We need a hydraulic hedge cutter, the finger-bar kind with a knife that runs to and fro, for 1.5 to 3 t mini excavators. Contractors hire a tractor flail for garden and lane hedges and it's too big. They'd run ours half days through the season, in rain and sap, tracking at up to 3 km/h. It should cut at least 1.3 m in one pass and take green stems up to 30 mm, which needs about 2 kN at the knife. When it jams, nothing should break, and the driver must be able to back the knife out from his seat. A worn knife has to come out on site with hand tools, leaving the drive in place.

It hangs on a two-pin quick hitch: 31.75 mm pins, 155 mm centres, 200 mm between the cheeks. Oil comes from the breaker lines, anywhere from 30 to 75 L/min and up to 175 bar, through 1/2 in ISO 7241-A couplers on G 1/2 hose ends. Some drivers want the bar across the machine, others along it, and dippers differ, so we also need two hitch heights at least 50 mm apart. Changing either with spanners is fine. Keep it under 1.8 m long, knife travel included, so it fits across a trailer, and under 115 kg. It must park without a stand, with the blades covered, and take a 1 kN knock on the end of the bar.

Plan on 200 a year at a works cost of about €3,000. We're a plate fabrication and forging shop with ordinary machining. There's no foundry, and our press brake won't fold anything as long as the bar.

**Design reasoning**

## What the oil and the hedge ask for

At 3 km/h the cutter advances 833 mm/s. The finger roots leave about 68 mm of each knife edge open to the hedge, so the advance per stroke must stay well below that. The oil supply varies 2.5 to 1, and the knife's reversing force grows with the square of its speed.

The load cases are:
- 2 kN or more at the knife.
- The knife's own reversal, many million times.
- A 1 kN knock on the bar's end.
- A jam at full pressure.

## Main choices

| Question | Chosen | Rejected | Why |
|---|---|---|---|
| Where the drive sits | Behind the middle of the bar, through a bell crank | Crank in line at the bar's end | With this knife and a 214 mm rod: 38 + 1,448 + 214 + 46 = about 1,750 mm, which would fit, but with the motor 0.9 m out to one side |
| Coping with 30 to 75 L/min | 50 cm³ motor and a 35 L/min regulator | 107 cm³ motor, no regulator | It would turn at 280 rpm on 30 L/min: 89 mm advance per stroke, more than the open edge |
| Turning the bar | Four bolts on a square | Hydraulic rotator | Spanners are allowed; a rotator adds cost and mass |
| Joining drive and leg | Wide box arm | Tube 60 mm wide | The reversal's twist would put 9.9 kN on each side, against 4 kN |
| Where the post stands | Behind the drive, on a leg | On top of the drive | The leg reaches the ground, so the cutter parks on its foot and bar |

## From oil to knife stroke

35 L/min through 50 cm³ gives 700 rpm, or 36 mm advance per stroke. At 30 L/min it is 600 rpm and 42 mm. Without the regulator, 75 L/min would give 1,500 rpm and multiply the reversing force by 4.6.

The crank pin stands 31.75 mm off the axis. The bell crank's arms are 110 and 132 mm, so the stroke is 2 × 31.75 × 132/110 = 76.2 mm, one finger pitch. The motor gives 100 Nm at 140 bar: 100/0.03175 × 110/132 = 2.6 kN at mid-stroke.

A relief cartridge between the motor lines opens at 140 bar. Run backward, the regulator doesn't meter, so a one-way restrictor sits in the motor's return port. Its 2.5 mm orifice passes 0.65 × 4.91 mm² × 179 m/s = 34 L/min. The rest goes over the relief valve. At 75 L/min that turns about 17 kW into heat, so reverse is for freeing jams only.

## Fingers and knife

Nineteen sections at 76.2 mm pitch, one for each gap between the twenty fingers, make a knife 1,448 mm long. A twentieth would cut only outside the end finger and run 66 mm past the rail; without it the knife stops 76 − 66 = 10 mm inside. The fingers are 28 mm wide at most, which leaves 48 mm between them for a 30 mm stem. Each section is 3.04 mm thick in a 3.4 mm slot. Wear strips behind the knife take its rearward thrust; their slots allow 3 mm of adjustment.

The fingers are made in pairs. The two middle pairs have flat lips in place of arches, so that the knife head can pass. The head has a groove over the rivets. With its four M6 screws out, the knife slides from the end of the bar, while head, link and fingers stay.

The link pulls 52 mm above the knife back, which would rock the head. A tongue on the head therefore runs between a guide and a wear strip over the whole stroke.

## Carrying the shaking

Knife and link weigh about 5.4 kg: 5.4 × 0.0381 m × (73.3 rad/s)² = 1.11 kN; at one end the rod's slant adds 31.75/214 of it, making 1.27 kN. I design for 1.5 kN, which covers a regulator 8% fast. At the arm this gives 1.5 kN × 0.465 m / 0.173 m = 4 kN on each side wall.

The bar-end knock is harder there: 1 kN × 0.867 m / 0.173 m, plus half the direct force, is 5.5 kN. Four M10 bolts a side, at 35 kN each and a friction of 0.15, grip with 21 kN. A shim fills the fork between the walls, so the bolts clamp without bending them.

The arm's top and bottom plates run right through the leg, so no weld lies across their pull.

## Hitch, heights and parking

Two 12.7 mm discs are held by four M14 bolts at 131 mm radius, so the head turns by quarters. Below them the post stands on a sleeve that slides over the leg. A row of holes at 56 mm pitch gives the two heights. A guide plate keeps the sleeve upright while the bolts are out.

## Materials and processes at 200 a year

With no foundry, the frame is laser-cut plate, welded in jigs. The fingers are the exception: 3,600 halves a year justify dies.

| Pieces | Material | Process | What it asks of the shape |
|---|---|---|---|
| Backbone, rail, walls, arm, sleeve, discs, cheeks | S355 | Laser; welded where fixed; paint | Stock thicknesses; fits and threads cut afterwards |
| Post, leg | S355 tube | Saw; leg drilled | Stock sections, drained |
| Saddle (drive deck), guard, hood, crank cover | S235 | Laser and fold; guard rolled | One bend radius per piece |
| Finger halves | 16MnCr5 | Drop forge, mill, weld, case harden | 7° draft; stock on working faces |
| Sections | C45 | Laser, harden edges, grind | Soft round the rivets |
| Knife back, knife head | 42CrMo4 | Saw and drill; laser and mill | Knife back from bright flat bar |
| Wear strips, head guide | 450 HB wear steel | Laser; ground or milled | Simple outlines |
| Flywheel | C45 | Turn, broach, mill | Cut away beside the pin as a counterweight |
| Crank and pivot pins | 16MnCr5 | Turn, harden, grind | Plain cylinders |
| Valve block | 6061-T6 | Saw, mill, drill, tap | Straight crossing bores |
| Blade cover | Galvanised DX51D | Laser, roll | 12.7 mm radius; too long for the brake |

Motor, cartridges, hoses, couplers, needle bearings, rod ends and fasteners are bought.

## Order of assembly

1. Weld and paint the drive frame, leg, sleeve, post and hitch head.
2. Bolt on the rail, then shims, wear strips and arched fingers.
3. Slide the motor in from the side; fit flywheel, rod and bell crank.
4. Fit the two open pairs of fingers, the knife head and its guide.
5. Slide in the riveted knife, screw on the head and fit the link. Grease the joints and turn the crank once by hand.
6. Fit the covers, then leg, sleeve and head.
7. Fit valve block, cartridges and hoses. Test slowly, then put on the blade cover.

## Check against the brief

| Target | Verdict |
|---|---|
| Cut 1.3 m | Met: 1,448 mm between the end fingers' centres |
| 30 mm stems, 2 kN | Gap and force met: 48 mm, 2.6 kN; cutting to be tested |
| 3 km/h on 30 to 75 L/min | Met by calculation: 42 mm advance per stroke at worst, or 30/25 × 42 = 50 mm with, say, a 25 L/min regulator, against 68 mm of open edge |
| 175 bar, couplers, G 1/2 | Met: hoses are rated 275 bar, couplers 250 bar; the relief valve guards the 140 bar motor |
| Jam and reverse | **Missed** above 60 L/min: a stall in reverse at 75 L/min is over the relief valve's 60 L/min rating. The valve must be rated for 75 L/min, which may need a larger block. Below that, provided by relief valve and restrictor. To be tested, above all that stall, and a jam near the end of the stroke, where the crank multiplies the 2.6 kN. With crank and rod 10° out of line, the rod carries 100/0.03175/sin 10° = 18,100 N, over its rod end's 17 kN: this must be worked out with the drive's give, and a stronger rod end fitted if it stands. Backing out also needs breaker lines that the driver can reverse: question to the buyer |
| Knife out on site | Met: four screws |
| Hitch pins | Met: 31.75 mm at 155 mm, 200 mm between cheeks |
| Bar across or along; two heights | Met: quarter turns; 56 mm apart |
| Under 1.8 m long | Met: 1,570 mm with the cover on; the knife's travel stays inside that |
| Under 115 kg | **Missed**: about 128 kg estimated. The wide arm, locked sleeve, thick disc and post cost the weight, and I keep them against fatigue. Question to the buyer: can his lightest machine carry it? If not, 13 kg must come off them and their fatigue be worked out anew |
| Parks without a stand, blades covered | Parking met: stands on foot and bar. Cover **missed** at the roots of the knife edges, where up to 26 mm stays bare between the fingers. Its length is enough: the knife sweeps 1,448 + 76 = 1,524 mm, so a 1,500 mm cover would be 24 mm short. This one, 1,570 mm long, reaches 10 mm past the sweep at the near end and 36 mm at the far end |
| 1 kN knock | Rail alone about 90 MPa against a yield of 355 MPa, arm grip 21 kN against 5.5 kN; the whole path to be tested |
| Half days through the season | **Missed** by calculation: the sway overloads the welds. To be tested once cured. The wear life of rod ends and needle bearings isn't shown and must be worked out. Against rain and sap the tubes drain, and pivot and rod ends take grease; rust and a gummed knife belong in the running trial |
| €3,000 | Not costed, so not shown: material, labour and bought parts must be priced before release. Welded stock plate, the bolted head and bought hydraulics serve it |

Weak spots that stay open:
- **Resonance and fatigue.** I estimate the cutter sways at 14 to 16 Hz on a rigid mount, against 11.7 Hz at the crank. A real dipper lowers that. Weld stresses are near the endurance limit at 1.5 kN. At 14 Hz the sway multiplies 1.11 kN by 1/(1 − (11.7/14)²) = 3.3, to 3.7 kN. A slower regulator must cut that, with a smaller orifice in the restrictor so that reverse slows too, and the welds be worked out for the lower sway on a dipper. That sway must be known first: the crank has to keep clear of it, yet needs 30 × 42/68 = 19 L/min for 3 km/h. A running trial on an excavator must come before sale.
- **Link hoses.** They bend to about 62 mm, so only the 60 mm high-flex hose will do.
- **Greasing.** Pivot and rod ends need it every two hours.
- **No breakaway and no lifting eye.** Off the machine it must be slung by both hitch pins, which carry it at work; it then hangs with the bar low.
- **Blade cover.** Rolling so tight a radius at 1,570 mm needs a trial. The cover stops where the fingers rise, so up to 26 mm at the root of each knife edge stays bare between them. Both its leaves need tongues that reach in there, clear of the knife head and the keepers.

## Shaken welds, small relief valve, bare edge roots

The model that follows still has the fast regulator, wide orifice, small relief valve and a cover without tongues. All four hold up its release, as do the rod end's load in a jam and the buyer's answers on weight and reversible lines.

design.py (build123d, millimetres) builds the pieces and their assembly, and ends with product, the parts list, where each made piece names the folder of its shop programs. Its other words: bodies: what moves as one, the first standing still; joins: how the copies of a body hold; joints: a tree, each at 0 in the pose drawn; after: joints that move first; loose: taken away before the rest moves; loops: pins that close a linkage; springs: their two ends; order: each copy with the way it comes from, and how far; show: about six seconds of the product at work; stands: false if it is held, hung or bolted down; mounted: what a wall, door or bench holds; part_of: the larger machine; in_place: wound, tied or threaded where it sits; yearly: how many are made in a year; spec: the ratings, loads, sizes and flows of such a product; turn: leaves its place by turning. Part 1 of 3:

FILE: design.py
"""Hydraulic fingerbar hedge cutter, 1.5 m, for a mini excavator."""
from math import acos, atan2, cos, degrees, dist, radians, sin, sqrt, tan

from build123d import *


T2, T3, T5, T6, T8, T10, T13, T16, T19 = 1.9, 3.04, 4.76, 6.35, 7.94, 9.53, 12.7, 15.88, 19.05  # stock plate
CLEAR = {5: 5.5, 6: 6.6, 8: 9, 10: 11, 12: 13.5, 14: 15.5, 16: 17.5}  # clearance holes
HEXAGON = {5: (8, 3.5), 6: (10, 4), 8: (13, 5.3), 10: (16, 6.4), 12: (18, 7.5), 14: (21, 8.8), 16: (24, 10)}  # flats, head
UP = (Align.CENTER, Align.CENTER, Align.MIN)
DOWN = (Align.CENTER, Align.CENTER, Align.MAX)

# Cutter bar: it runs along y, with the finger bolts on x = 0
PITCH, TEETH = 76.2, 20
FINGER_BOLTS = [(i - (TEETH - 1) / 2) * PITCH for i in range(TEETH)]
FINGERS = [y + PITCH / 2 for y in FINGER_BOLTS[::2]]
OPEN_FINGERS = FINGERS[4:6]  # these have no arches, so that the knife head passes
ARCHED_FINGERS = FINGERS[:4] + FINGERS[6:]
RAIL_TOP, RAIL_BACK, RAIL_FRONT, RAIL_END, RAIL_BOLT_X = 35 - T5, -65, 15, 772, -52  # it is parked on the tips of its bolts
RAIL_Z = RAIL_TOP - T8
BACKBONE_BACK, BACKBONE_FRONT, BACKBONE_END = -101, -33, 712
SHOE_BOLT, SHOE = 754, (60, 32)
WEAR_BACK, WEAR_LENGTH, WEAR_T = -15, 255, 4.5
WEAR_TRAVEL, BAR_SHIM = 3, 0.76  # slots take up wear, and the pack of shims under each strip sets the knife's play
WEAR_TOP = RAIL_TOP + BAR_SHIM + WEAR_T
WEAR_HOLES = [(0, (i - 1.5) * PITCH) for i in range(4)]
WEAR_STRIPS = [y + PITCH for y in FINGERS[::2]]
LEDGER, SLOT = 4, 3.4  # ledger face above the rail's underside, and the knife slot over it
LEDGER_Z = RAIL_Z + LEDGER
KNIFE_X, KNIFE_WIDE, KNIFE_PLAY = 29.7, 25.4, 0.3
KNIFE_REAR, KNIFE_FRONT = KNIFE_X - KNIFE_WIDE / 2, KNIFE_X + KNIFE_WIDE / 2
KNIFE_TOP, WEAR_FRONT = LEDGER_Z + T3 + T6, KNIFE_REAR - KNIFE_PLAY
SECTION_WIDE, SHOULDER_X, SECTION_TIP, TIP_WIDE, BEVEL = 76, 46, 124, 16, 24
EDGE = [(SHOULDER_X - KNIFE_X, -SECTION_WIDE / 2), (SECTION_TIP - KNIFE_X, -TIP_WIDE / 2)]
RIVET_SPAN, RIVET_HOLE = 50.8, 6.2
SECTIONS = FINGER_BOLTS[1:]  # one for each gap: another at the near end would cut only outside the end finger
RIVETS = [y + s * RIVET_SPAN / 2 for y in SECTIONS for s in (-1, 1)]
HEAD_X, HEAD_Y, HEAD_ENDS, HEAD_T, HEAD_BOSS_D = 36, FINGER_BOLTS[11], (-190, 20), 14.3, 34
HEAD_SCREWS = [(KNIFE_X - HEAD_X, -k * PITCH / 2) for k in range(1, 5)]  # between the rivets
RIVET_GROOVE = (12, 4.2)  # with its four screws out, the knife slides away under the head
TONGUE_X, TONGUE_Y, TONGUE_T, TONGUE_PLAY = 9, (-130, 12), 6, 0.2  # the head runs between its guide and a wear strip
HEAD_GUIDE_Y, REBATE_X, REBATE_HIGH = (-95, WEAR_LENGTH / 2), TONGUE_X - 0.5, KNIFE_TOP + TONGUE_T + TONGUE_PLAY - WEAR_TOP

# Finger halves, with z = 0 on the face that the knife runs on. Prongs: x, half width, height
DRAFT, FORGE_FOOT, FORGE_R, ROOT_R = 7, -5, 2, 0.762
PAD, CROSS_BAR_X, CROSS_BAR_WIDE = (29, 102), 48, 14
UPPER_SEAT, UPPER_PAD, LOWER_PAD = WEAR_TOP - LEDGER_Z - SLOT, 7, 8
COVER_EDGE, NOSE_X, FINGER_TIP, UPPER_HIGH, LOWER_HIGH = 72, 128, 145, 10.5, 11.5
UPPER_PRONG = [(8, 10.5, 11), (24, 12.5, 19.5), (40, 14, 18.5), (56, 14, 13.5), (COVER_EDGE, 12.5, UPPER_HIGH),
               (90, 10.5, 9), (108, 8.5, 8), (NOSE_X, 6.5, 6), (FINGER_TIP, 4, 4)]
LOWER_PRONG = [(8, 10.5, 11), (24, 12, 13.5), (42, 14, 14), (56, 14, 13), (COVER_EDGE, 12.5, LOWER_HIGH),
               (100, 9.5, 9), (NOSE_X, 6.5, 6), (FINGER_TIP, 4, 3)]
LEDGER_X, ARCH_ROOF, GUIDE_X, GUIDE_HIGH = 39, 11.5, KNIFE_FRONT + KNIFE_PLAY, 6.5
FINGER_HARD = [[LEDGER_X - 2, -PITCH, -SLOT], [NOSE_X + 2, PITCH, GUIDE_HIGH + 1]]  # case hardened along the whole shear edge

# Drive: crank, rod, bell crank and link
CRANK, SHORT_ARM, ROD, LINK = 31.75, 110, 214, 116
LONG_ARM = SHORT_ARM * PITCH / (2 * CRANK)
PIVOT = (-94, HEAD_Y - PITCH / 2 + LINK)
MOTOR = (PIVOT[0] - ROD, PIVOT[1] - sqrt(SHORT_ARM ** 2 - CRANK ** 2))
SWING = 5
LONG_TIP = (PIVOT[0] + LONG_ARM * cos(radians(SWING)), PIVOT[1] + LONG_ARM * sin(radians(SWING)))
SHORT_TIP = (PIVOT[0] + SHORT_ARM * sin(radians(SWING)), PIVOT[1] - SHORT_ARM * cos(radians(SWING)))
HEAD_PIN = (HEAD_X, LONG_TIP[1] - sqrt(LINK ** 2 - (LONG_TIP[0] - HEAD_X) ** 2))
REACH = dist(MOTOR, SHORT_TIP)
CRANK_ANGLE = atan2(SHORT_TIP[1] - MOTOR[1], SHORT_TIP[0] - MOTOR[0]) + acos((CRANK ** 2 + REACH ** 2 - ROD ** 2) / (2 * CRANK * REACH))
CRANK_PIN = (MOTOR[0] + CRANK * cos(CRANK_ANGLE), MOTOR[1] + CRANK * sin(CRANK_ANGLE))
PRESS, SLIP, THRUST_D, THRUST_T, SEAT = 0.03, 0.02, 31, 1.52, 3
END_PLAY, HUB_PLAY = 1.5, 0.2  # the rod floats on its pin; this and the three ball ends take up the weldment's errors
HUB_D, HUB_LENGTH, GREASE_WAY, GREASE_DEEP, PIVOT_BLOCK = 47, 44, 3, 14, (46, 84)
SADDLE_TOE = RAIL_Z + T6
PIVOT_Z = SADDLE_TOE + T19
HUB_Z = PIVOT_Z + THRUST_T + HUB_PLAY / 2
BELL_Z, BALL_WIDE, ROD_END_LENGTH, ROD_END_IN = HUB_Z + (HUB_LENGTH - T16) / 2, 16, 54, 20
BELL_TOP, ROD_Z, LINK_Z = BELL_Z + T16, BELL_Z - BALL_WIDE / 2, BELL_Z + T16 + BALL_WIDE / 2
ROD_BODY, ROD_THREAD, ROD_DRILLED = ROD - ROD_END_LENGTH + ROD_END_IN, ROD_END_IN + 6, ROD_END_IN + 11
HEAD_BOSS_HIGH, HEAD_BOSS_BORE, LINK_BODY, LINK_FLATS, JAM_NUT = BELL_TOP - KNIFE_TOP - HEAD_T, 12.5, 44, 22.225, 6
EYE_R, SHANK, BELL_R = 19, 22, 35
ROD_END_R, NIPPLE_ANGLE = 16, 60  # a grease gun reaches each rod end's nipple with guard and hood on
SMALL_NEEDLE, LARGE_NEEDLE = (18, 24, 16), (25, 32, 20)  # HK1816 and HK2520
PIN_LENGTH, PIN_BORE, PIVOT_LENGTH, PIVOT_BORE = 28.1, 10.5, 50.5, 16.5
FLY_D, FLY_T, FLY_HUB_D, FLY_HIGH, RECESS_D, RECESS = 118, 25, 42, 46.5, 34, 10
FLY_NECK, FLY_NOSE, FLY_SCALLOP = 22, 50, 20
FLY_Z = ROD_Z + T19 / 2 + END_PLAY + THRUST_T
SPIGOT_D, MOTOR_BOLTS, SHAFT_D, SHAFT_SHOULDER, SHAFT_END = 82.55, 106.4, 25, 8, 44  # SAE A two-bolt face
MOTOR_HOLES = [(-MOTOR_BOLTS / 2, 0), (MOTOR_BOLTS / 2, 0)]
KEY, KEY_Z, KEY_SINK, KEYWAY_TOP = (8, 7, 32), 26, 4, 15.8  # DIN 6885
MOTOR_Z, MOTOR_FLANGE = FLY_Z + FLY_HIGH + SHAFT_SHOULDER, 13
MOTOR_SIDE, MOTOR_PORT_AT = 50, [(-19, 58), (19, 32)]  # the ports are staggered, so a spanner goes round each nut

# Drive frame
SADDLE_Y, SADDLE_Z, SADDLE_BACK, SADDLE_KNEE, SADDLE_ANGLE, SADDLE_R = 5, 265, -390, -125, 62, 12.7
SADDLE_FOOT_HALF, SADDLE_TOP_HALF = 240, 155
WINDOW, WINDOW_HIGH = (40, 145), 88
SLOPE = (SADDLE_Z - RAIL_Z - (2 * SADDLE_R + T6) * (1 - cos(radians(SADDLE_ANGLE)))) / sin(radians(SADDLE_ANGLE))
SADDLE_FLAT = SADDLE_KNEE - SADDLE_BACK - SLOPE * cos(radians(SADDLE_ANGLE)) - (2 * SADDLE_R + T6) * sin(radians(SADDLE_ANGLE))
WALL_X, CASE_Z, CASE_FRONT, NEAR_Y, FAR_Y = SADDLE_BACK + T6, 30, -205, 14, 150  # crank case
SHELF_Y, SHAFT_SLOT, CASE_R, CASE_FLANGE = (-4, 178), 36, 2.5, 22
SHELF_Z, KEEL_Z, NOTCH_Z = MOTOR_Z - T13, 4, 73  # both walls run from the arm, under the saddle's knee, to the backbone
WALL_SCREWS, SHELF_SCREWS = ([(x, y) for x in (-360, -225)] for y in (NEAR_Y - T10 / 2, FAR_Y + 18))
ARM_HIGH, ARM_END, ARM_LAND, ARM_FLARE = 46, SADDLE_BACK - 2, 5, 80  # a wide box, against the knife's shaking
ARM_Z, LUG_BACK, LUG_HALF, ARM_SHIM = T5 + T6 + 1.5 * ARM_HIGH, -478, 27, 1.52  # the shim is picked to fill the fork
ARM_Y = (NEAR_Y, SHELF_Y[1] - ARM_SHIM)
ARM_BOLTS = [(x, z) for x in (-408, -462) for z in (-11.5, 11.5)]
GUSSET_Y, GUSSET_Z, GUSSET_FRONT = 80, (118, 185), -125
BRACKET_X, BRACKET_Y, BRACKET_WIDE, BRACKET_R = -92, -90, 44, 10
GUARD_Z, GUARD_X, GUARD_Y, GUARD_R, GUARD_ANGLE = 89, (-160, -30), (-95, 128), 30, 65
GUARD_BOLTS, GUARD_SKIRT_END = [(-98, -66), (-83, -20)], 105  # the skirt ends a finger's room short of the bell crank
CAP_Z, HOOD_BOLTS = PIVOT_Z + PIVOT_LENGTH - SEAT, [(52, -18), (52, 18)]  # the hood lies on the pivot's cap
HOOD_X, HOOD_Y, HOOD_R, HOOD_SKIRT = (-40, 144), (-52, 70), 10, 38  # from the pivot

# Post
POST_X, POST_Y = -595, -36.5
LEG, LEG_WALL, LEG_X, TAB_TOP, TAB_BOLT_Z, DRAIN = (101.6, 254), 3.175, 9, 148, 132, 10
LEG_PLAY, GUIDE_PLAY = T3, 1.5  # room for the tube's tolerance; it is bolted to the sleeve's back and far plate, and shimmed at the tab
LEG_AT, LEG_Z = (POST_X + LEG_X, POST_Y + LEG_PLAY / 2), ARM_Z + ARM_HIGH / 2 + T6
LEG_BACK, LEG_FRONT, TAB_GAP = LEG_X - LEG[0] / 2, LEG_X + LEG[0] / 2, T6 + 2 * LEG_PLAY
SLEEVE_HALF, SLEEVE_Z, SLEEVE_KNEE, SLEEVE_TOP = (LEG[1] + LEG_PLAY) / 2, 118, 330, 434
SLEEVE_LEFT, SLEEVE_RIGHT, SLEEVE_SHOULDER, GUIDE_SCALLOP = -61, 101, 55, 15
ROW_X, ROW_Z, ROW_PITCH, ROW_D, ROW_SMALL = 38, 164, 56, 18, (196, 13)
LEG_ROW, LEG_HEIGHTS = ROW_X - LEG_X, [ROW_Z + k * ROW_PITCH for k in (1, 2)]  # threads behind the row of holes, on both sides
LEG_BOLT_Y = (-100, 100)  # and at the back
LEG_BOLTS = [(y, z) for y in LEG_BOLT_Y for z in LEG_HEIGHTS]
BUMPER, BUMPER_LENGTH, BUMPER_AT = 69.85, 36, (-8, 392)
DECK_Z, DECK_RIGHT, POST = 337, 82, (76.2, 152.4)  # the deck rests on the leg
FLANGE_Z = DECK_Z + T13
FLANGE_BOLTS = [(64, -60), (64, 0), (64, 60), (-27, -100), (-27, 100)]
DISC_D, DISC_TOP, DISC_HOLE, DISC_BOLT_R = 305, 495, 16, 131
DISC_Z, POST_OPENING = DISC_TOP - 2 * T13, (57, 134)
POST_WALL = T10
POST_LENGTH = DISC_Z - FLANGE_Z - T8
DISC_BOLTS = [(DISC_BOLT_R, 0), (0, DISC_BOLT_R), (-DISC_BOLT_R, 0), (0, -DISC_BOLT_R)]
CHEEK, CHEEK_GAP = (210, 165), 200
HITCH_D, HITCH_CENTRES, HITCH_Z = 31.75, 155, 132  # two-pin quick hitch, 1 1/4 in pins

# Hydraulics: every port and hose end is G 1/2
PORT_D, PORT_PITCH, PORT_CORE, PORT_THREAD, PORT_DEEP, GALLERY = 20.96, 1.814, 19, 19, 22, 11  # ISO 1179-1
BLOCK_X, BLOCK_LONG, BLOCK_HIGH = (-57, 41), 127, 50.8
BLOCK_AT, PORT_Z = (-331, -2, SADDLE_Z + T6), 33  # a spanner on the hose nuts clears the saddle
GALLERY_X, RIGHT_PORT_Y, LEFT_PORT_Y, BLOCK_BOLTS = 20, 20, 41, [(-42, 8), (31, 49)]  # galleries, left port and left bolt
RELIEF_X, CAVITY_THREAD, CHAMBER_DEEP, LEAD_IN = 10, 17, 28, (2, 30)  # each seal bore has a lead-in: length, angle
RELIEF_SEATS, REGULATOR_SEATS = [(14, 37)], [(16.5, 50), (14, 58)]  # the cartridges' seal bores: diameter, depth
SEAL_BORE, SEAL_WEB, SEAL_D, SEAL_T, SEAL_LIP = 21.54, 24.07, 28.58, 2.49, 0.37
STUD, ADAPTOR_HEX, LONG_HEX, NIPPLE, NUT_IN = 14, 8, 36, 14, 10  # long adaptors bring the motor's nuts out from under the saddle
HOSE_D, HOSE_BORE, FLATS, SWIVEL, FERRULE_D, FERRULE, HOSE_IN, OIL_WAY = 22.2, 12.7, 27, 21, 28, 41, 32, 10
ELBOW_OUT, SHORT_OUT, ELBOW_R, ELBOW_TURNS, CONE_D = 75, 50, 25, (-19, 15, 58, 60), 16
HOSE_Z = BLOCK_AT[2] + PORT_Z
HOSE_LOOP = [(-331, -126, HOSE_Z, 70), (-331, -152, HOSE_Z, 72), (-318, -212, 299, 78), (-245, -275, 300, 96), (-155, -255, 324, 110),
             (-82, -193, 362, 116), (-50, -102, 412, 98), (-57, -14, 466, 92), (-114, 37, 503, 100), (-200, 38, 517, 84),
             (-292, -12, 502, 106), (-369, -85, 462, 112), (-420, -155, 398, 108), (-431, -208, 310, 100), (-434, -250, 232, 84)]  # x, y, z, sleeve width
RETURN_LINK = [(-199, 161, 263), (-222, 210, 247)]
FEED_LINK = [(-412, 183, 279), (-260, 180, 318), (-218, 184, 306), (-187, 212, 247)]
HOSE_TAILS = [((-416, -420, 65), (-0.1, 0.68, 0.73)), ((-282, -322, 95), (-0.73, 0.45, 0.51))]  # place, way into the hose
LOOP_NORMAL, SLEEVE_THICK, CLOTH, TIE = (0, -0.6, 0.8), 52, 1, (4.8, 1.3)
GATHERED = (2 * GALLERY_X + FERRULE_D + 2 * CLOTH, FERRULE_D + 2 * CLOTH)

# Blade cover and its keeper springs
COVER_T, COVER_LENGTH, COVER_Y, COVER_LEAF = 0.91, 1570, 13, 97  # it reaches past the knife's travel at both ends
COVER_R, COVER_FREE = (UPPER_HIGH + SLOT + LOWER_HIGH) / 2, 3  # formed so many degrees further, it grips the fingers
COVER_TOP = LEDGER_Z + SLOT + UPPER_HIGH + COVER_T
COVER_HOLE, KEEPER_ANGLE, HOOK_Y = (78, -592), 188, -621  # the keeper lies straight, between two fingers, and is hooked
KEEPERS = (0, 12 * PITCH)
SPRING_D, SPRING_WIRE, SPRING_FREE, RING_D = 10, 1.4, 108, 28
HOOK_D, HOOK_EYE, HOOK_CURL, HOOK_BEND, HOOK_SHANK, HOOK_FLAT, HOOK_TOE = 2.5, 4.5, 285, 50, 20, 14, 4
HOOK_R = (T8 + HOOK_D) / 2 + 0.4


def slope_x(z):
    """Where the upper face of the saddle's slope lies at a height."""
    return SADDLE_KNEE - SADDLE_R * tan(radians(SADDLE_ANGLE / 2)) - (z - SADDLE_TOE) / tan(radians(SADDLE_ANGLE))


def under_x(z):
    return slope_x(z) - T6 / sin(radians(SADDLE_ANGLE))


def span(x0, x1, y0, y1, r=0):
    """A rectangle between given sides, with round corners."""
    with BuildSketch(mode=Mode.PRIVATE) as shape:
        with Locations(((x0 + x1) / 2, (y0 + y1) / 2)):
            RectangleRounded(x1 - x0, y1 - y0, r) if r else Rectangle(x1 - x0, y1 - y0)
    return shape.sketch


def outline(*corners, r=0):
    with BuildSketch(mode=Mode.PRIVATE) as shape:
        Polygon(*corners, align=None)
        if r:
            fillet(shape.vertices(), r)
    return shape.sketch


def plate(shape, t, *holes):
    """A flat piece from its outline. Holes: (diameter, centres)."""
    with BuildPart() as part:
        with BuildSketch():
            add(shape)
            for d, centres in holes:
                with Locations(*centres):
                    Circle(d / 2, mode=Mode.SUBTRACT)
        extrude(amount=t)
    return part.part


def folded(panels, t, r):
    """Sheet from a row of panels (outline from x = 0, fold after it; positive is up)."""
    plane = Plane.XY
    with BuildPart() as part:
        for shape, angle in panels:
            with BuildSketch(plane):
                add(shape)
            extrude(amount=t, dir=plane.z_dir)
            if angle:
                length, centre = shape.bounding_box().max.X, t + r if angle > 0 else -r
                axis = Axis(plane.from_local_coords((length, 0, centre)), plane.y_dir * (-1 if angle > 0 else 1))
                ends = [Face.extrude(plane * edge, plane.z_dir * t) for edge in shape.edges().filter_by(Axis.Y).group_by(Axis.X)[-1]]
                revolve(ends, axis, abs(angle))
                plane = Plane(plane.location * Pos(length, 0, centre) * Rot(0, -angle, 0) * Pos(0, 0, -centre))
    return part.part


def box_tube(w, h, length, wall=T5):
    with BuildPart() as tube:
        with BuildSketch():
            RectangleRounded(w, h, 2 * wall)
            RectangleRounded(w - 2 * wall, h - 2 * wall, wall, mode=Mode.SUBTRACT)
        extrude(amount=length)
    return tube.part


def ring(bore, d, length):
    with BuildPart() as part:
        Cylinder(d / 2, length, align=UP)
        Cylinder(bore / 2, length, align=UP, mode=Mode.SUBTRACT)
    return part.part


def drilled(*steps):
    """A stepped hole along -z that ends in a drill's point. Steps: (diameter, depth)."""
    with BuildPart(mode=Mode.PRIVATE) as hole:
        for d, depth in steps:
            Cylinder(d / 2, depth, align=DOWN)
        with Locations((0, 0, -depth)):
            Cone(0, d / 2, d / 2 * tan(radians(20)), align=DOWN)
    return hole.part


def facing(origin, way, x=None):
    return Plane(origin=origin, z_dir=way, x_dir=x).location


# ---- Cutter bar

def make_rail():
    nose = RAIL_END - 15
    shape = outline((RAIL_BACK, -nose), (-25, -RAIL_END), (RAIL_FRONT, -RAIL_END), (RAIL_FRONT, RAIL_END), (-25, RAIL_END), (RAIL_BACK, nose), r=10)
    return plate(shape, T8, (CLEAR[10], [(0, y) for y in (*FINGER_BOLTS, -SHOE_BOLT, SHOE_BOLT)] + [(RAIL_BOLT_X, y) for y in FINGERS]))


def make_backbone():
    shape = span(BACKBONE_BACK, BACKBONE_FRONT, -BACKBONE_END, BACKBONE_END, 6)
    return plate(shape, T8, (CLEAR[10], [(RAIL_BOLT_X, y) for y in FINGERS]))


def make_end_shoe():
    return plate(span(WEAR_BACK, WEAR_BACK + SHOE[0], -SHOE[1] / 2, SHOE[1] / 2, 8), T8, (CLEAR[10], [(0, 0)]))

def make_wear_strip(stock=0, t=WEAR_T):
    with BuildSketch() as shape:
        add(span(WEAR_BACK, WEAR_FRONT + stock, -WEAR_LENGTH / 2, WEAR_LENGTH / 2, 3))
        with Locations(*[(-WEAR_TRAVEL / 2, y) for _, y in WEAR_HOLES]):
            SlotCenterToCenter(WEAR_TRAVEL, CLEAR[10], mode=Mode.SUBTRACT)
    return plate(shape.sketch, t)


def make_bar_shim():
    return plate(span(WEAR_BACK, RAIL_FRONT, -WEAR_LENGTH / 2, WEAR_LENGTH / 2, 3), BAR_SHIM, (CLEAR[10], WEAR_HOLES))


def head_guide_blank():
    return plate(span(WEAR_BACK, KNIFE_REAR - 0.5, *HEAD_GUIDE_Y, 3), T13, (CLEAR[10], WEAR_HOLES[1:]))


def make_head_guide():
    """Holds the knife head down along its whole stroke, so that the link can't rock it."""
    with BuildPart() as guide:
        add(head_guide_blank())
        with BuildSketch():
            add(span(REBATE_X, KNIFE_REAR, -WEAR_LENGTH, WEAR_LENGTH))
        extrude(amount=REBATE_HIGH, mode=Mode.SUBTRACT)
    return guide.part

def finger_forging(rows, pad_top, bar_top):
    """Bolting pad, cross bar and two prongs, drafted from below the knife face."""
    lean = tan(radians(DRAFT))
    with BuildPart() as prong:
        for x, half, high in rows:
            shoulder = high - 0.42 * half
            foot, neck = half - FORGE_FOOT * lean, half - shoulder * lean
            with BuildSketch(Plane(origin=(x, 0, 0), x_dir=(0, 1, 0), z_dir=(1, 0, lean if x == FINGER_TIP else 0))):
                with BuildLine():
                    Polyline((-neck, shoulder), (-foot, FORGE_FOOT), (foot, FORGE_FOOT), (neck, shoulder))
                    ThreePointArc((neck, shoulder), (0, high), (-neck, shoulder))
                make_face()
        loft()
    with BuildPart() as finger:
        for x, size, top in ((0, PAD, pad_top), (CROSS_BAR_X, (CROSS_BAR_WIDE, PITCH), bar_top)):
            with BuildSketch(Plane.XY.offset(FORGE_FOOT)):
                with Locations((x, 0)):
                    RectangleRounded(size[0] + 2, size[1] + 2, 6)
            extrude(amount=top - FORGE_FOOT, taper=DRAFT)
            fillet(finger.faces(Select.LAST).sort_by(Axis.Z)[-1].edges(), FORGE_R)
        with GridLocations(0, PITCH, 1, 2):
            add(prong.part)
    return finger.part


def finger_half(forging, face, roots=()):
    """The forging less all that lies under its stepped knife face, and drilled."""
    with BuildPart() as half:
        add(forging)
        with BuildSketch(Plane.XZ) as waste:
            Polygon((-30, -10), (160, -10), (160, face[-1][1]), *face[::-1], (-30, face[0][1]), align=None)
            for root in roots:
                fillet(waste.vertices().sort_by_distance(root)[0], ROOT_R)
        extrude(amount=PITCH, both=True, mode=Mode.SUBTRACT)
        with GridLocations(0, PITCH, 1, 2):
            Hole(CLEAR[10] / 2)
    return half.part


UPPER_FACE = [(14, UPPER_SEAT), (19, ARCH_ROOF - 2), (24, ARCH_ROOF), (35, ARCH_ROOF), (40, ARCH_ROOF - 2),
              (41, GUIDE_HIGH), (GUIDE_X, GUIDE_HIGH), (GUIDE_X, 0)]
LOWER_FACE = [(LEDGER_X, LEDGER), (LEDGER_X, 0), (NOSE_X, 0), (NOSE_X, -SLOT)]
UPPER_FORGING = (UPPER_PRONG, UPPER_SEAT + UPPER_PAD, 9)
LOWER_FORGING = (LOWER_PRONG, LEDGER + LOWER_PAD, 8)


def make_upper_finger():
    return finger_half(finger_forging(*UPPER_FORGING), UPPER_FACE)


def make_lower_finger():
    return finger_half(finger_forging(*LOWER_FORGING), LOWER_FACE, roots=LOWER_FACE[::2])


def make_finger_lip():
    """Roofs the knife slot of an open finger; it is welded to the two noses."""
    rear, (_, root, _), (_, tip, _) = GUIDE_X, LOWER_PRONG[4], LOWER_PRONG[-1]
    with BuildPart() as lip:
        with BuildSketch() as shape:
            add(span(rear, rear + CROSS_BAR_WIDE, -PITCH / 2, PITCH / 2))
            with GridLocations(0, PITCH, 1, 2):
                Polygon((rear, -root), (COVER_EDGE, -root), (FINGER_TIP, -tip), (FINGER_TIP, tip), (COVER_EDGE, root), (rear, root), align=None)
            fillet(shape.vertices().group_by(Axis.X)[1], 14)
            fillet(shape.vertices().group_by(Axis.X)[0] + shape.vertices().group_by(Axis.X)[-1], 2.5)
        extrude(amount=T5)
    return lip.part


def make_section():
    (x0, y0), (x1, y1) = EDGE
    along = Vector(x1 - x0, y1 - y0).normalized()
    with BuildPart() as section:
        add(plate(outline((-KNIFE_WIDE / 2, y0), *EDGE, (x1, -y1), (x0, -y0), (-KNIFE_WIDE / 2, -y0)), T3,
                  (RIVET_HOLE, [(0, -RIVET_SPAN / 2), (0, RIVET_SPAN / 2)])))
        bevel = Plane(facing((x0, y0, 0), (0, 0, 1), along) * Rot(BEVEL, 0, 0))
        split(bisect_by=bevel, keep=Keep.BOTTOM)
        split(bisect_by=Plane.XZ, keep=Keep.TOP)
        mirror(about=Plane.XZ)
    return section.part


KNIFE_TAPS = [(0, HEAD_Y + y) for _, y in HEAD_SCREWS]


def make_knife_back():
    shape = span(-KNIFE_WIDE / 2, KNIFE_WIDE / 2, SECTIONS[0] - PITCH / 2, SECTIONS[-1] + PITCH / 2)
    return plate(shape, T6, (RIVET_HOLE, [(0, y) for y in RIVETS]), (6, KNIFE_TAPS))


def head_outline():
    with BuildSketch(mode=Mode.PRIVATE) as shape:
        add(span(KNIFE_REAR - HEAD_X, KNIFE_FRONT - HEAD_X, *HEAD_ENDS, 3))
        add(span(TONGUE_X - HEAD_X, 0, *TONGUE_Y, 3))
        Circle(HEAD_BOSS_D / 2 + 1)
    return shape.sketch


def make_knife_head():
    with BuildPart() as head:
        add(plate(head_outline(), HEAD_T, (CLEAR[6], HEAD_SCREWS), (12, [(0, 0)])))
        with Locations((KNIFE_REAR - HEAD_X, 0, TONGUE_T)):
            Box(KNIFE_WIDE, 2 * WEAR_LENGTH, HEAD_T, align=(Align.MAX, Align.CENTER, Align.MIN), mode=Mode.SUBTRACT)
        with Locations((KNIFE_X - HEAD_X, 0)):
            Box(RIVET_GROOVE[0], 2 * WEAR_LENGTH, RIVET_GROOVE[1], align=UP, mode=Mode.SUBTRACT)
    return head.part


def make_head_boss():
    """The link's bolt clamps it on the knife head."""
    return ring(HEAD_BOSS_BORE, HEAD_BOSS_D, HEAD_BOSS_HIGH)


# ---- Drive

def make_flywheel():
    """Cut away beside the crank pin: the full half balances the pin and the rod's eye."""
    with BuildPart() as wheel:
        with BuildSketch():
            Circle(FLY_D / 2)
            for waste in (span(0, FLY_D, FLY_NECK, FLY_D, FLY_SCALLOP), span(0, FLY_D, -FLY_D, -FLY_NECK, FLY_SCALLOP),
                          span(FLY_NOSE, FLY_D, -FLY_D, FLY_D)):
                add(waste, mode=Mode.SUBTRACT)
        extrude(amount=FLY_T)
        Cylinder(FLY_HUB_D / 2, FLY_HIGH, align=UP)
        Cylinder(RECESS_D / 2, RECESS, align=UP, mode=Mode.SUBTRACT)
        Hole(SHAFT_D / 2)
        with BuildSketch():
            add(span(0, KEYWAY_TOP, -KEY[0] / 2, KEY[0] / 2))
        extrude(amount=FLY_HIGH, mode=Mode.SUBTRACT)
        with Locations((CRANK, 0)):
            Cylinder(SMALL_NEEDLE[0] / 2, SEAT, align=UP, mode=Mode.SUBTRACT)
            Hole(10 / 2)
    return wheel.part


def make_pin(d, bore, length):
    """A hollow, hardened pin that its bolt clamps into a bored seat."""
    with BuildPart() as pin:
        Cylinder((d - SLIP) / 2, length, align=UP)
        chamfer(pin.edges().filter_by(GeomType.CIRCLE), 0.5)
        Hole(bore / 2)
    return pin.part


def make_crank_pin():
    return make_pin(SMALL_NEEDLE[0], PIN_BORE, PIN_LENGTH)


def make_pivot_pin():
    return make_pin(LARGE_NEEDLE[0], PIVOT_BORE, PIVOT_LENGTH)


def make_thrust_washer():
    return ring(SMALL_NEEDLE[0] + 0.3, THRUST_D, THRUST_T)


def make_pivot_washer():
    return ring(LARGE_NEEDLE[0] + 0.3, HUB_D - 3, THRUST_T)


def make_end_washer():
    return ring(CLEAR[8], RECESS_D - 3, T5)


def make_link():
    """A tapped sleeve between two rod ends."""
    with BuildPart() as link:
        with BuildSketch():
            RegularPolygon(LINK_FLATS / 2, 6, major_radius=False)
            Circle(12 / 2, mode=Mode.SUBTRACT)
        extrude(amount=LINK_BODY)
    return link.part


def make_connecting_rod():
    """Half turns of the rod end in its thread centre the sections on the fingers at each reversal."""
    with BuildPart() as rod:
        with BuildSketch() as shape:
            add(span(0, ROD_BODY, -SHANK / 2, SHANK / 2))
            Circle(EYE_R)
            fillet([v for v in shape.vertices() if 0 < v.X < ROD_BODY and abs(abs(v.Y) - SHANK / 2) < 0.01], 25)
            Circle((SMALL_NEEDLE[1] - PRESS) / 2, mode=Mode.SUBTRACT)
        extrude(amount=T19)
        with Locations(facing((ROD_BODY, 0, T19 / 2), (1, 0, 0))):
            add(drilled((12, ROD_THREAD), (10.2, ROD_DRILLED)), mode=Mode.SUBTRACT)
    return rod.part


GREASE, BELL_TAPS = facing((0, BELL_R, T16 / 2), (0, 1, 0)), [(LONG_ARM, 0), (0, -SHORT_ARM)]


def make_bell_crank():
    with BuildPart() as crank:
        with BuildSketch() as shape:
            Circle(BELL_R)
            for length, r, angle in ((LONG_ARM, EYE_R - 2, 0), (SHORT_ARM, EYE_R - 4, -90)):
                s = (BELL_R - r) / length
                c = sqrt(1 - s * s)
                with Locations(Rot(0, 0, angle)):
                    Polygon((BELL_R * s, -BELL_R * c), (length + r * s, -r * c), (length + r * s, r * c), (BELL_R * s, BELL_R * c), align=None)
                    with Locations((length, 0)):
                        Circle(r)
            fillet(shape.vertices().sort_by_distance((BELL_R, -BELL_R, 0))[0], 25)
            Circle(HUB_D / 2 + 0.2, mode=Mode.SUBTRACT)
        extrude(amount=T16)
        with Locations(*BELL_TAPS):
            Hole(12 / 2)
        with Locations(GREASE):
            add(drilled((6, GREASE_DEEP)), mode=Mode.SUBTRACT)
    return crank.part


def make_hub():
    with BuildPart() as hub:
        add(ring(LARGE_NEEDLE[1] - PRESS, HUB_D, HUB_LENGTH))
        with Locations(facing((0, HUB_D / 2, HUB_LENGTH / 2), (0, 1, 0))):
            Cylinder(GREASE_WAY / 2, HUB_D / 2, align=DOWN, mode=Mode.SUBTRACT)
    return hub.part


def make_pivot_block():
    with BuildPart() as block:
        with BuildSketch():
            RectangleRounded(*PIVOT_BLOCK, 12)
        extrude(amount=T19)
        with Locations((0, 0, T19)):
            CounterBoreHole(16 / 2, LARGE_NEEDLE[0] / 2, SEAT)
    return block.part


def make_pivot_cap():
    """Keeps the bell crank on its pin, and carries the hood."""
    return plate(span(-HUB_D / 2, 68, -30, 30, 10), T13, (CLEAR[16], [(0, 0)]), (8, HOOD_BOLTS))


# ---- Drive frame

def saddle_panels():
    """Top, slope and foot. The window for the rod runs through the lower bend, where a socket reaches the rod end's bolt."""
    top, foot, toe = SADDLE_TOP_HALF, SADDLE_FOOT_HALF, RAIL_BACK - 0.5 - SADDLE_KNEE
    near, far = (y - SADDLE_Y for y in WINDOW)
    return [(outline((0, -100), (SADDLE_FLAT, -top), (SADDLE_FLAT, top), (0, top)), -SADDLE_ANGLE),
            (outline((0, -top), (SLOPE, -foot), (SLOPE, foot), (0, top)) - span(SLOPE - WINDOW_HIGH, SLOPE + 20, near, far, 12), SADDLE_ANGLE),
            (span(0, toe, -foot, foot) - span(-20, 16, near, far, 8), 0)]


SADDLE_AT = Pos(SADDLE_BACK, SADDLE_Y, SADDLE_Z)
SADDLE_HOLES = [(BLOCK_AT[0] + x - SADDLE_BACK, BLOCK_AT[1] + y - SADDLE_Y, T6) for x, y in BLOCK_BOLTS]
SADDLE_PIVOT = (PIVOT[0] - SADDLE_BACK, PIVOT[1] - SADDLE_Y, SADDLE_TOE - SADDLE_Z)


def make_saddle():
    with BuildPart() as saddle:
        add(folded(saddle_panels(), T6, SADDLE_R))
        with Locations(*SADDLE_HOLES):
            Hole(CLEAR[8] / 2, T6)
        with Locations(SADDLE_PIVOT):
            Hole(CLEAR[16] / 2, T6)
    return saddle.part


def make_rear_wall():
    high, shelf = SADDLE_Z - CASE_Z, SHELF_Z - CASE_Z
    shape = outline((NEAR_Y, 0), (FAR_Y + T8, 0), (SHELF_Y[1], 20), (SHELF_Y[1], shelf + T13), (SADDLE_Y + SADDLE_TOP_HALF - 5, high),
                    (-85, high), (SHELF_Y[0] - 8, shelf + 3), (NEAR_Y, shelf + 3))
    return plate(shape - span(15, 130, shelf + 40, high - 25, 20), T6)


def make_motor_shelf():
    """The motor slides in along the slot and drops into its register."""
    with BuildSketch() as shape:
        add(span(WALL_X - MOTOR[0], under_x(MOTOR_Z) - MOTOR[0], SHELF_Y[0] - MOTOR[1], SHELF_Y[1] - MOTOR[1]))
        Circle(SPIGOT_D / 2 + 0.35, mode=Mode.SUBTRACT)
        add(span(-SHAFT_SLOT / 2, SHAFT_SLOT / 2, 0, SHELF_Y[1]), mode=Mode.SUBTRACT)
    return plate(shape.sketch, T13, (CLEAR[12], MOTOR_HOLES), (5, SHELF_TAPS))


SHELF_TAPS = [(x - MOTOR[0], y - MOTOR[1]) for x, y in SHELF_SCREWS]
WALL_TAPS, WALL_THREAD, WALL_DRILLED = [(x, CASE_Z, T10 / 2) for x, _ in WALL_SCREWS], 12, 15


LUG_HOLES = (CLEAR[10], [(x, ARM_Z + z) for x, z in ARM_BOLTS])


def frame_wall(top, *belly):
    """A lug for the arm, and a web that follows the underside of the saddle from the shelf to the backbone."""
    knee, high, low = (under_x(RAIL_Z), RAIL_Z), ARM_Z + LUG_HALF, ARM_Z - LUG_HALF
    with BuildSketch(mode=Mode.PRIVATE) as shape:
        Polygon((SADDLE_BACK, top), (LUG_BACK, high), (LUG_BACK, low), (SADDLE_BACK - 25, low), *belly,
                (knee[0] - 15, KEEL_Z), (BACKBONE_BACK, KEEL_Z), (BACKBONE_BACK, RAIL_Z), knee, (under_x(top), top), align=None)
        fillet(shape.vertices().sort_by_distance(knee)[0], SADDLE_R + T6)
        fillet(shape.vertices().sort_by_distance((SADDLE_BACK - 25, low))[0], 25)
    return shape.sketch


def make_near_wall():
    """Side of the crank case, tapped in its lower edge for the cover."""
    with BuildPart() as wall:
        add(plate(frame_wall(SHELF_Z, (SADDLE_BACK + 5, CASE_Z), (CASE_FRONT, CASE_Z)), T10, LUG_HOLES))
        with Locations(*[facing(at, (0, -1, 0)) for at in WALL_TAPS]):
            add(drilled((5, WALL_THREAD), (4.2, WALL_DRILLED)), mode=Mode.SUBTRACT)
    return wall.part


def make_far_wall():
    """The motor's shaft comes in through its notch."""
    notch = span(MOTOR[0] - SHAFT_SLOT / 2, MOTOR[0] + SHAFT_SLOT / 2, NOTCH_Z, MOTOR_Z + SHAFT_SLOT, SHAFT_SLOT / 2 - 1)
    return plate(frame_wall(MOTOR_Z, (MOTOR[0] - SHAFT_SLOT, KEEL_Z)) - notch, T8, LUG_HOLES)


def make_arm_shim():
    return plate(span(LUG_BACK, ARM_END, -ARM_HIGH / 2, ARM_HIGH / 2), ARM_SHIM, (CLEAR[10], ARM_BOLTS))


def case_panels():
    """Floor, far side and flange of the crank cover."""
    sides, start, flange = (-CASE_FRONT, -WALL_X - 6), NEAR_Y - T13, FAR_Y + T2 + CASE_R
    floor, lip = span(0, FAR_Y - CASE_R - start, *sides), span(0, CASE_FLANGE, *sides)
    return [(floor - [Pos(y - start, -x) * Circle(CLEAR[5] / 2) for x, y in WALL_SCREWS], 90),
            (span(0, SHELF_Z - CASE_Z - T2 - 2 * CASE_R, *sides), -90),
            (lip - [Pos(y - flange, -x) * Circle(CLEAR[5] / 2) for x, y in SHELF_SCREWS], 0)]


def make_crank_cover():
    return folded(case_panels(), T2, CASE_R)


def make_gusset():
    low, high = GUSSET_Z
    return plate(outline((slope_x(low), low), (GUSSET_FRONT, low + 10), (GUSSET_FRONT, high), (slope_x(high), high)), T8)


def bracket_panels():
    half = BRACKET_WIDE / 2
    return [(span(0, GUARD_Z - SADDLE_TOE - T8 - BRACKET_R, -half, half), -90), (span(0, 68, -half, half), 0)]


BRACKET_AT = facing((BRACKET_X, BRACKET_Y + T8, SADDLE_TOE), (0, -1, 0), (0, 0, 1))
BRACKET_HOLES = [(GUARD_Z - SADDLE_TOE, BRACKET_X - x, BRACKET_Y + T8 - y) for x, y in GUARD_BOLTS]


def make_guard_bracket():
    with BuildPart() as bracket:
        add(folded(bracket_panels(), T8, BRACKET_R))
        with Locations(*[facing(at, (1, 0, 0)) for at in BRACKET_HOLES]):
            Hole(CLEAR[8] / 2, T8)
    return bracket.part


def guard_panels():
    (x0, x1), (near, far), end = GUARD_X, GUARD_Y, GUARD_SKIRT_END
    with BuildSketch() as top:
        Polygon((0, near + 17), (60, near), (95, near), (x1 - x0, near + 15), (x1 - x0, end), (x1 - x0 - 30, far), (0, far), align=None)
        fillet(top.vertices().group_by(Axis.Y)[0], 60)
        with Locations(*[(x - x0, y) for x, y in GUARD_BOLTS]):
            Circle(CLEAR[8] / 2, mode=Mode.SUBTRACT)
    return [(top.sketch, -GUARD_ANGLE), (outline((0, near + 15), (14, near + 45), (14, end), (0, end)), 0)]


def make_guard():
    return folded(guard_panels(), T3, GUARD_R)


def hood_panels():
    """Top and front skirt, over the pivot, the long arm and its end of the link."""
    (x0, x1), (near, far) = HOOD_X, HOOD_Y
    with BuildSketch() as top:
        Polygon((0, near - 15), (70, near - 15), (85, near), (x1 - x0, near), (x1 - x0, far), (70, far), (0, 30), align=None)
        fillet(top.vertices().group_by(Axis.X)[0], 25)
        with Locations((-x0, 0)):
            Circle(16, mode=Mode.SUBTRACT)
            with Locations(*HOOD_BOLTS):
                Circle(CLEAR[8] / 2, mode=Mode.SUBTRACT)
    return [(top.sketch, -90), (outline((0, near), (HOOD_SKIRT, near + 15), (HOOD_SKIRT, far), (0, far)), 0)]


def make_hood():
    return folded(hood_panels(), T3, HOOD_R)


# ---- Arm, leg and post

ARM_ROOT = POST_X + LEG_FRONT

def make_arm_plate():
    """Top and bottom of the arm. They run right through the leg, so that no weld lies across the pull."""
    (x, y), near, far = LEG_AT, ARM_Y[0] + ARM_LAND, ARM_Y[1] - ARM_LAND
    back, y0, y1 = x - LEG[0] / 2, y - LEG[1] / 2, y + LEG[1] / 2
    with BuildSketch() as shape:
        Polygon((back, y0), (ARM_ROOT, y0), (ARM_ROOT, near), (ARM_END, near), (ARM_END, far), (ARM_ROOT, far), (back, y1), align=None)
        fillet(shape.vertices().group_by(Axis.Y)[0], 2 * LEG_WALL)
        fillet(shape.vertices().sort_by_distance((ARM_ROOT, near))[0], ARM_FLARE)
    return plate(shape.sketch, T6, (DRAIN, [(x, y - LEG[1] / 3)]))


def make_arm_side():
    """It stands proud of the plates and their welds, and is tapped for the lug's bolts."""
    return plate(span(ARM_ROOT, ARM_END, -ARM_HIGH / 2, ARM_HIGH / 2), T13, (10, ARM_BOLTS))


def make_arm_web():
    return plate(span(ARM_Y[0] + T13, ARM_Y[1] - T13, -ARM_HIGH / 2, ARM_HIGH / 2), T5)


def make_leg_ring():
    """The lengths of leg under and between the arm's plates."""
    return box_tube(*LEG, ARM_HIGH, LEG_WALL)

LEG_HOLES = [*[(12, (-LEG[0] / 2, y, z - LEG_Z), (1, 0, 0)) for y, z in LEG_BOLTS],
             *[(16, (LEG_ROW, -side * LEG[1] / 2, z - LEG_Z), (0, side, 0)) for side in (-1, 1) for z in LEG_HEIGHTS],
             (10, (LEG_ROW, -LEG[1] / 2, TAB_BOLT_Z - LEG_Z), (0, 1, 0))]  # bolt, place, way in


def make_leg():
    with BuildPart() as leg:
        add(box_tube(*LEG, DECK_Z - LEG_Z, LEG_WALL))
        for bolt, at, way in LEG_HOLES:
            with Locations(facing(at, -Vector(way))):
                Hole(CLEAR[bolt] / 2, LEG_WALL)
    return leg.part


BAR_TAPS = [(0, -ROW_PITCH / 2), (0, ROW_PITCH / 2)]


def tapped_bar(d, t):
    return plate(span(-15, 15, -ROW_PITCH / 2 - 18, ROW_PITCH / 2 + 18, 3), t, (d, BAR_TAPS))


def make_nut_bar():
    return tapped_bar(12, T13)


def make_row_bar():
    return tapped_bar(16, T16)


def make_foot():
    return plate(span(-LEG[0] / 2 - 1, LEG[0] / 2 + 1, -LEG[1] / 2 - TAB_GAP - T6 - 6, LEG[1] / 2 + 6, 3), T5, (DRAIN, [(0, 0)]))  # drain


def make_leg_plate():
    return plate(span(-LEG[0] / 2, LEG[0] / 2, 0, TAB_TOP - T5), T6, (CLEAR[10], [(x, TAB_BOLT_Z - T5) for x in (-LEG_ROW, LEG_ROW)]))


def make_tab_shim():
    """Picked to fill the gap, and pushed up by its tail; it takes the tab bolt or a row bolt."""
    return plate(span(-15, 15, -60, 15, 3), LEG_PLAY, (CLEAR[16], [(0, 0)]))


def make_sleeve_plate():
    shape = outline((SLEEVE_LEFT, SLEEVE_Z), (SLEEVE_RIGHT, SLEEVE_Z), (SLEEVE_RIGHT - 8, SLEEVE_KNEE), (SLEEVE_SHOULDER, SLEEVE_TOP),
                    (SLEEVE_LEFT, SLEEVE_TOP), r=3)
    return plate(shape, T6, (ROW_D, [(ROW_X, ROW_Z + k * ROW_PITCH) for k in range(4)]), (ROW_SMALL[1], [(ROW_X, ROW_SMALL[0])]),
                 (CLEAR[10], [(ROW_X, TAB_BOLT_Z)]), (8, [BUMPER_AT]))  # vent behind the bumper


def make_sleeve_back():
    """The deck is welded to it from outside, along the top of its window."""
    holes = [(y + LEG_PLAY / 2, z) for y in LEG_BOLT_Y for z in (ROW_Z, *LEG_HEIGHTS)]
    window = span(-65, 65, SLEEVE_Z + 30, DECK_Z + T13 / 2, 20)
    return plate(span(-SLEEVE_HALF, SLEEVE_HALF, SLEEVE_Z, SLEEVE_TOP - 10) - window, T5, (CLEAR[12], holes))


def make_sleeve_side():
    return plate(span(-SLEEVE_HALF, SLEEVE_HALF, SLEEVE_Z, SLEEVE_KNEE), T3)


def make_sleeve_guide():
    """Keeps the sleeve upright on the leg while the bolts are out, and shuts its box up to the deck. Scallops clear the deck's threads."""
    scallops = [Pos(y, DECK_Z) * Circle(GUIDE_SCALLOP) for x, y in FLANGE_BOLTS if x > LEG_FRONT]
    return plate(span(-SLEEVE_HALF, SLEEVE_HALF, SLEEVE_Z, DECK_Z) - scallops, T3)


def post_opening():
    return RectangleRounded(*POST_OPENING, 15, mode=Mode.PRIVATE)  # drains the post


def make_sleeve_deck():
    return plate(span(LEG_BACK, DECK_RIGHT, -SLEEVE_HALF, SLEEVE_HALF) - post_opening(), T13, (10, FLANGE_BOLTS))


def make_bumper():
    return box_tube(BUMPER, BUMPER, BUMPER_LENGTH)


def make_bumper_cap():
    half = BUMPER / 2 - 2
    return plate(span(-half, half, -half, half, 2 * T5 - 2), T5)


def make_post_flange():
    return plate(span(LEG_BACK + 1, DECK_RIGHT - 3, 8 - SLEEVE_HALF, SLEEVE_HALF - 8, 6) - post_opening(), T8, (CLEAR[10], FLANGE_BOLTS))


def make_post():
    return box_tube(*POST, POST_LENGTH, POST_WALL)


def make_lower_disc():
    return plate(Circle(DISC_D / 2) - post_opening(), T13, (CLEAR[14], DISC_BOLTS))


def make_top_disc():
    return plate(Circle(DISC_D / 2), T13, (DISC_HOLE, [(0, 0)]), (CLEAR[14], DISC_BOLTS))


def make_cheek():
    with BuildSketch() as shape:
        Rectangle(*CHEEK, align=(Align.CENTER, Align.MIN))
        fillet(shape.vertices().group_by(Axis.Y)[-1], 8)
    return plate(shape.sketch, T10)


def make_hitch_pin():
    """It is fillet welded between the cheeks."""
    with BuildPart() as pin:
        Cylinder(HITCH_D / 2, CHEEK_GAP)
    return pin.part


# ---- Valve block, blade cover, keeper

FRONT_PORTS = [facing((x, -BLOCK_LONG / 2, PORT_Z), (0, -1, 0), (0, 0, 1)) for x in (-GALLERY_X, GALLERY_X)]
RIGHT_PORT = facing((BLOCK_X[1], RIGHT_PORT_Y, PORT_Z), (1, 0, 0), (0, 1, 0))
LEFT_PORT = facing((BLOCK_X[0], LEFT_PORT_Y, PORT_Z), (-1, 0, 0), (0, 1, 0))
REGULATOR_AT, RELIEF_AT = (facing((x, BLOCK_LONG / 2, PORT_Z), (0, 1, 0), (1, 0, 0)) for x in (-GALLERY_X, RELIEF_X))
CROSS_D, RELIEF_DEEP = 10, BLOCK_LONG / 2 - RIGHT_PORT_Y
GALLERY_DEEP, RIGHT_DEEP, LEFT_DEEP = BLOCK_LONG / 2 + RIGHT_PORT_Y, BLOCK_X[1] + GALLERY_X, RELIEF_X - BLOCK_X[0]
LEAD_IN_WIDE = LEAD_IN[0] * tan(radians(LEAD_IN[1]))


def cavity(seats, *beyond):
    """For a cartridge: thread, chamber, and seal bores with their lead-ins."""
    with BuildPart(mode=Mode.PRIVATE) as hole:
        Cylinder(PORT_D / 2, CAVITY_THREAD, align=DOWN)
        Cylinder(PORT_CORE / 2, CHAMBER_DEEP, align=DOWN)
        top = CHAMBER_DEEP
        for d, depth in seats:
            with Locations((0, 0, -top)):
                Cylinder(d / 2, depth - top, align=DOWN)
                Cone(d / 2, d / 2 + LEAD_IN_WIDE, LEAD_IN[0], align=DOWN)
            top = depth
        if beyond:
            add(drilled(*beyond))
    return hole.part


def make_valve_block():
    """Oil enters by the left gallery at the regulator's nose. The metered flow leaves by the left port for the motor, and the
    rest by the right cross hole, with the motor's return. The relief valve lies between the two cross holes."""
    with BuildPart() as block:
        with BuildSketch():
            add(span(*BLOCK_X, -BLOCK_LONG / 2, BLOCK_LONG / 2))
        extrude(amount=BLOCK_HIGH)
        for places, way in ((FRONT_PORTS, (GALLERY, GALLERY_DEEP)), ([RIGHT_PORT], (CROSS_D, RIGHT_DEEP)), ([LEFT_PORT], (CROSS_D, LEFT_DEEP))):
            with Locations(*places):
                add(drilled((PORT_D, PORT_THREAD), (PORT_CORE, PORT_DEEP), way), mode=Mode.SUBTRACT)
        add(REGULATOR_AT * cavity(REGULATOR_SEATS), mode=Mode.SUBTRACT)
        add(RELIEF_AT * cavity(RELIEF_SEATS, (CROSS_D, RELIEF_DEEP)), mode=Mode.SUBTRACT)
        with Locations(*BLOCK_BOLTS):
            Hole(CLEAR[8] / 2)
    return block.part


def cover_panels():
    half = COVER_LENGTH / 2
    with BuildSketch() as leaf:
        add(span(0, COVER_LEAF, -half, half))
        fillet(leaf.vertices().group_by(Axis.X)[0], 6)
    eyes = [Pos(COVER_HOLE[0] - COVER_EDGE, COVER_HOLE[1] + y - COVER_Y) * Circle(2) for y in KEEPERS]
    return [(leaf.sketch - eyes, -180), (Pos(COVER_LEAF, 0) * Rot(0, 0, 180) * leaf.sketch, 0)]


def make_blade_cover():
    return folded(cover_panels(), COVER_T, COVER_R)


def hook_line():
    """From the eye for the spring, round the backbone's rear edge in a U, to the eye for the ring."""
    flat = Line((0, HOOK_R), (-HOOK_FLAT, HOOK_R))
    knee = JernArc(flat @ 1, flat % 1, HOOK_EYE, -HOOK_BEND)
    shank = Line(knee @ 1, knee @ 1 + knee % 1 * HOOK_SHANK)
    upper = Plane(shank @ 1, x_dir=shank % 1, z_dir=(shank % 1).cross(Vector(0, 0, 1))) * JernArc((0, 0), (1, 0), HOOK_EYE, HOOK_CURL)
    back = JernArc(flat @ 0, (1, 0), HOOK_R, -180)
    toe = Line(back @ 1, back @ 1 + back % 1 * HOOK_TOE)
    return upper, shank, knee, flat, back, toe, JernArc(toe @ 1, toe % 1, HOOK_EYE, HOOK_CURL)


HOOK_LINE = hook_line()
HOOK_AT = Pos(BACKBONE_BACK + sqrt((HOOK_R - HOOK_D / 2) ** 2 - T8 ** 2 / 4) - 0.1, HOOK_Y, RAIL_Z - T8 / 2) * Rot(0, 0, KEEPER_ANGLE) * Rot(90, 0, 0)
SPRING_FROM, HOOK_TIP = Vector(COVER_HOLE[0] - 1, COVER_HOLE[1], COVER_TOP), (HOOK_AT * Pos(HOOK_LINE[0] @ (90 / HOOK_CURL))).position
SPRING_LENGTH = round((HOOK_TIP - SPRING_FROM).length + (HOOK_D + SPRING_WIRE) / 2, 1)
SPRING_AT = facing(SPRING_FROM, HOOK_TIP - SPRING_FROM, (0, 0, 1))


def make_keeper_spring():
    return ring(SPRING_D - 2 * SPRING_WIRE, SPRING_D, SPRING_LENGTH)


def make_keeper_hook():
    with BuildPart() as hook:
        with BuildSketch(Plane(HOOK_LINE[0] @ 1, z_dir=HOOK_LINE[0] % 1)):
            Circle(HOOK_D / 2)
        sweep(path=Wire([curve.edge() for curve in HOOK_LINE]))
    return hook.part


# ---- Bought parts

def hexagon(flats, high, z=0):
    with BuildPart(mode=Mode.PRIVATE) as part:
        with BuildSketch(Plane.XY.offset(z)):
            RegularPolygon(flats / 2, 6, major_radius=False)
        extrude(amount=high)
        with Locations((0, 0, z)):
            Cone(flats / 2 + 1.7 * high, flats / 2, high, align=UP, mode=Mode.INTERSECT)
    return part.part


def make_bolt(d, length):
    with BuildPart() as bolt:
        add(hexagon(*HEXAGON[d]))
        Cylinder(d / 2, length, align=DOWN)
    return bolt.part


def make_nut(d, high, collar=0):
    with BuildPart() as nut:
        add(hexagon(HEXAGON[d][0], high))
        Cylinder(0.45 * HEXAGON[d][0], high + collar, align=UP)
        Hole(d / 2)
    return nut.part


def make_flange_nut():
    with BuildPart() as nut:
        add(hexagon(15, 10))
        Cylinder(10.9, 1.5, align=UP)
        Hole(5)
    return nut.part
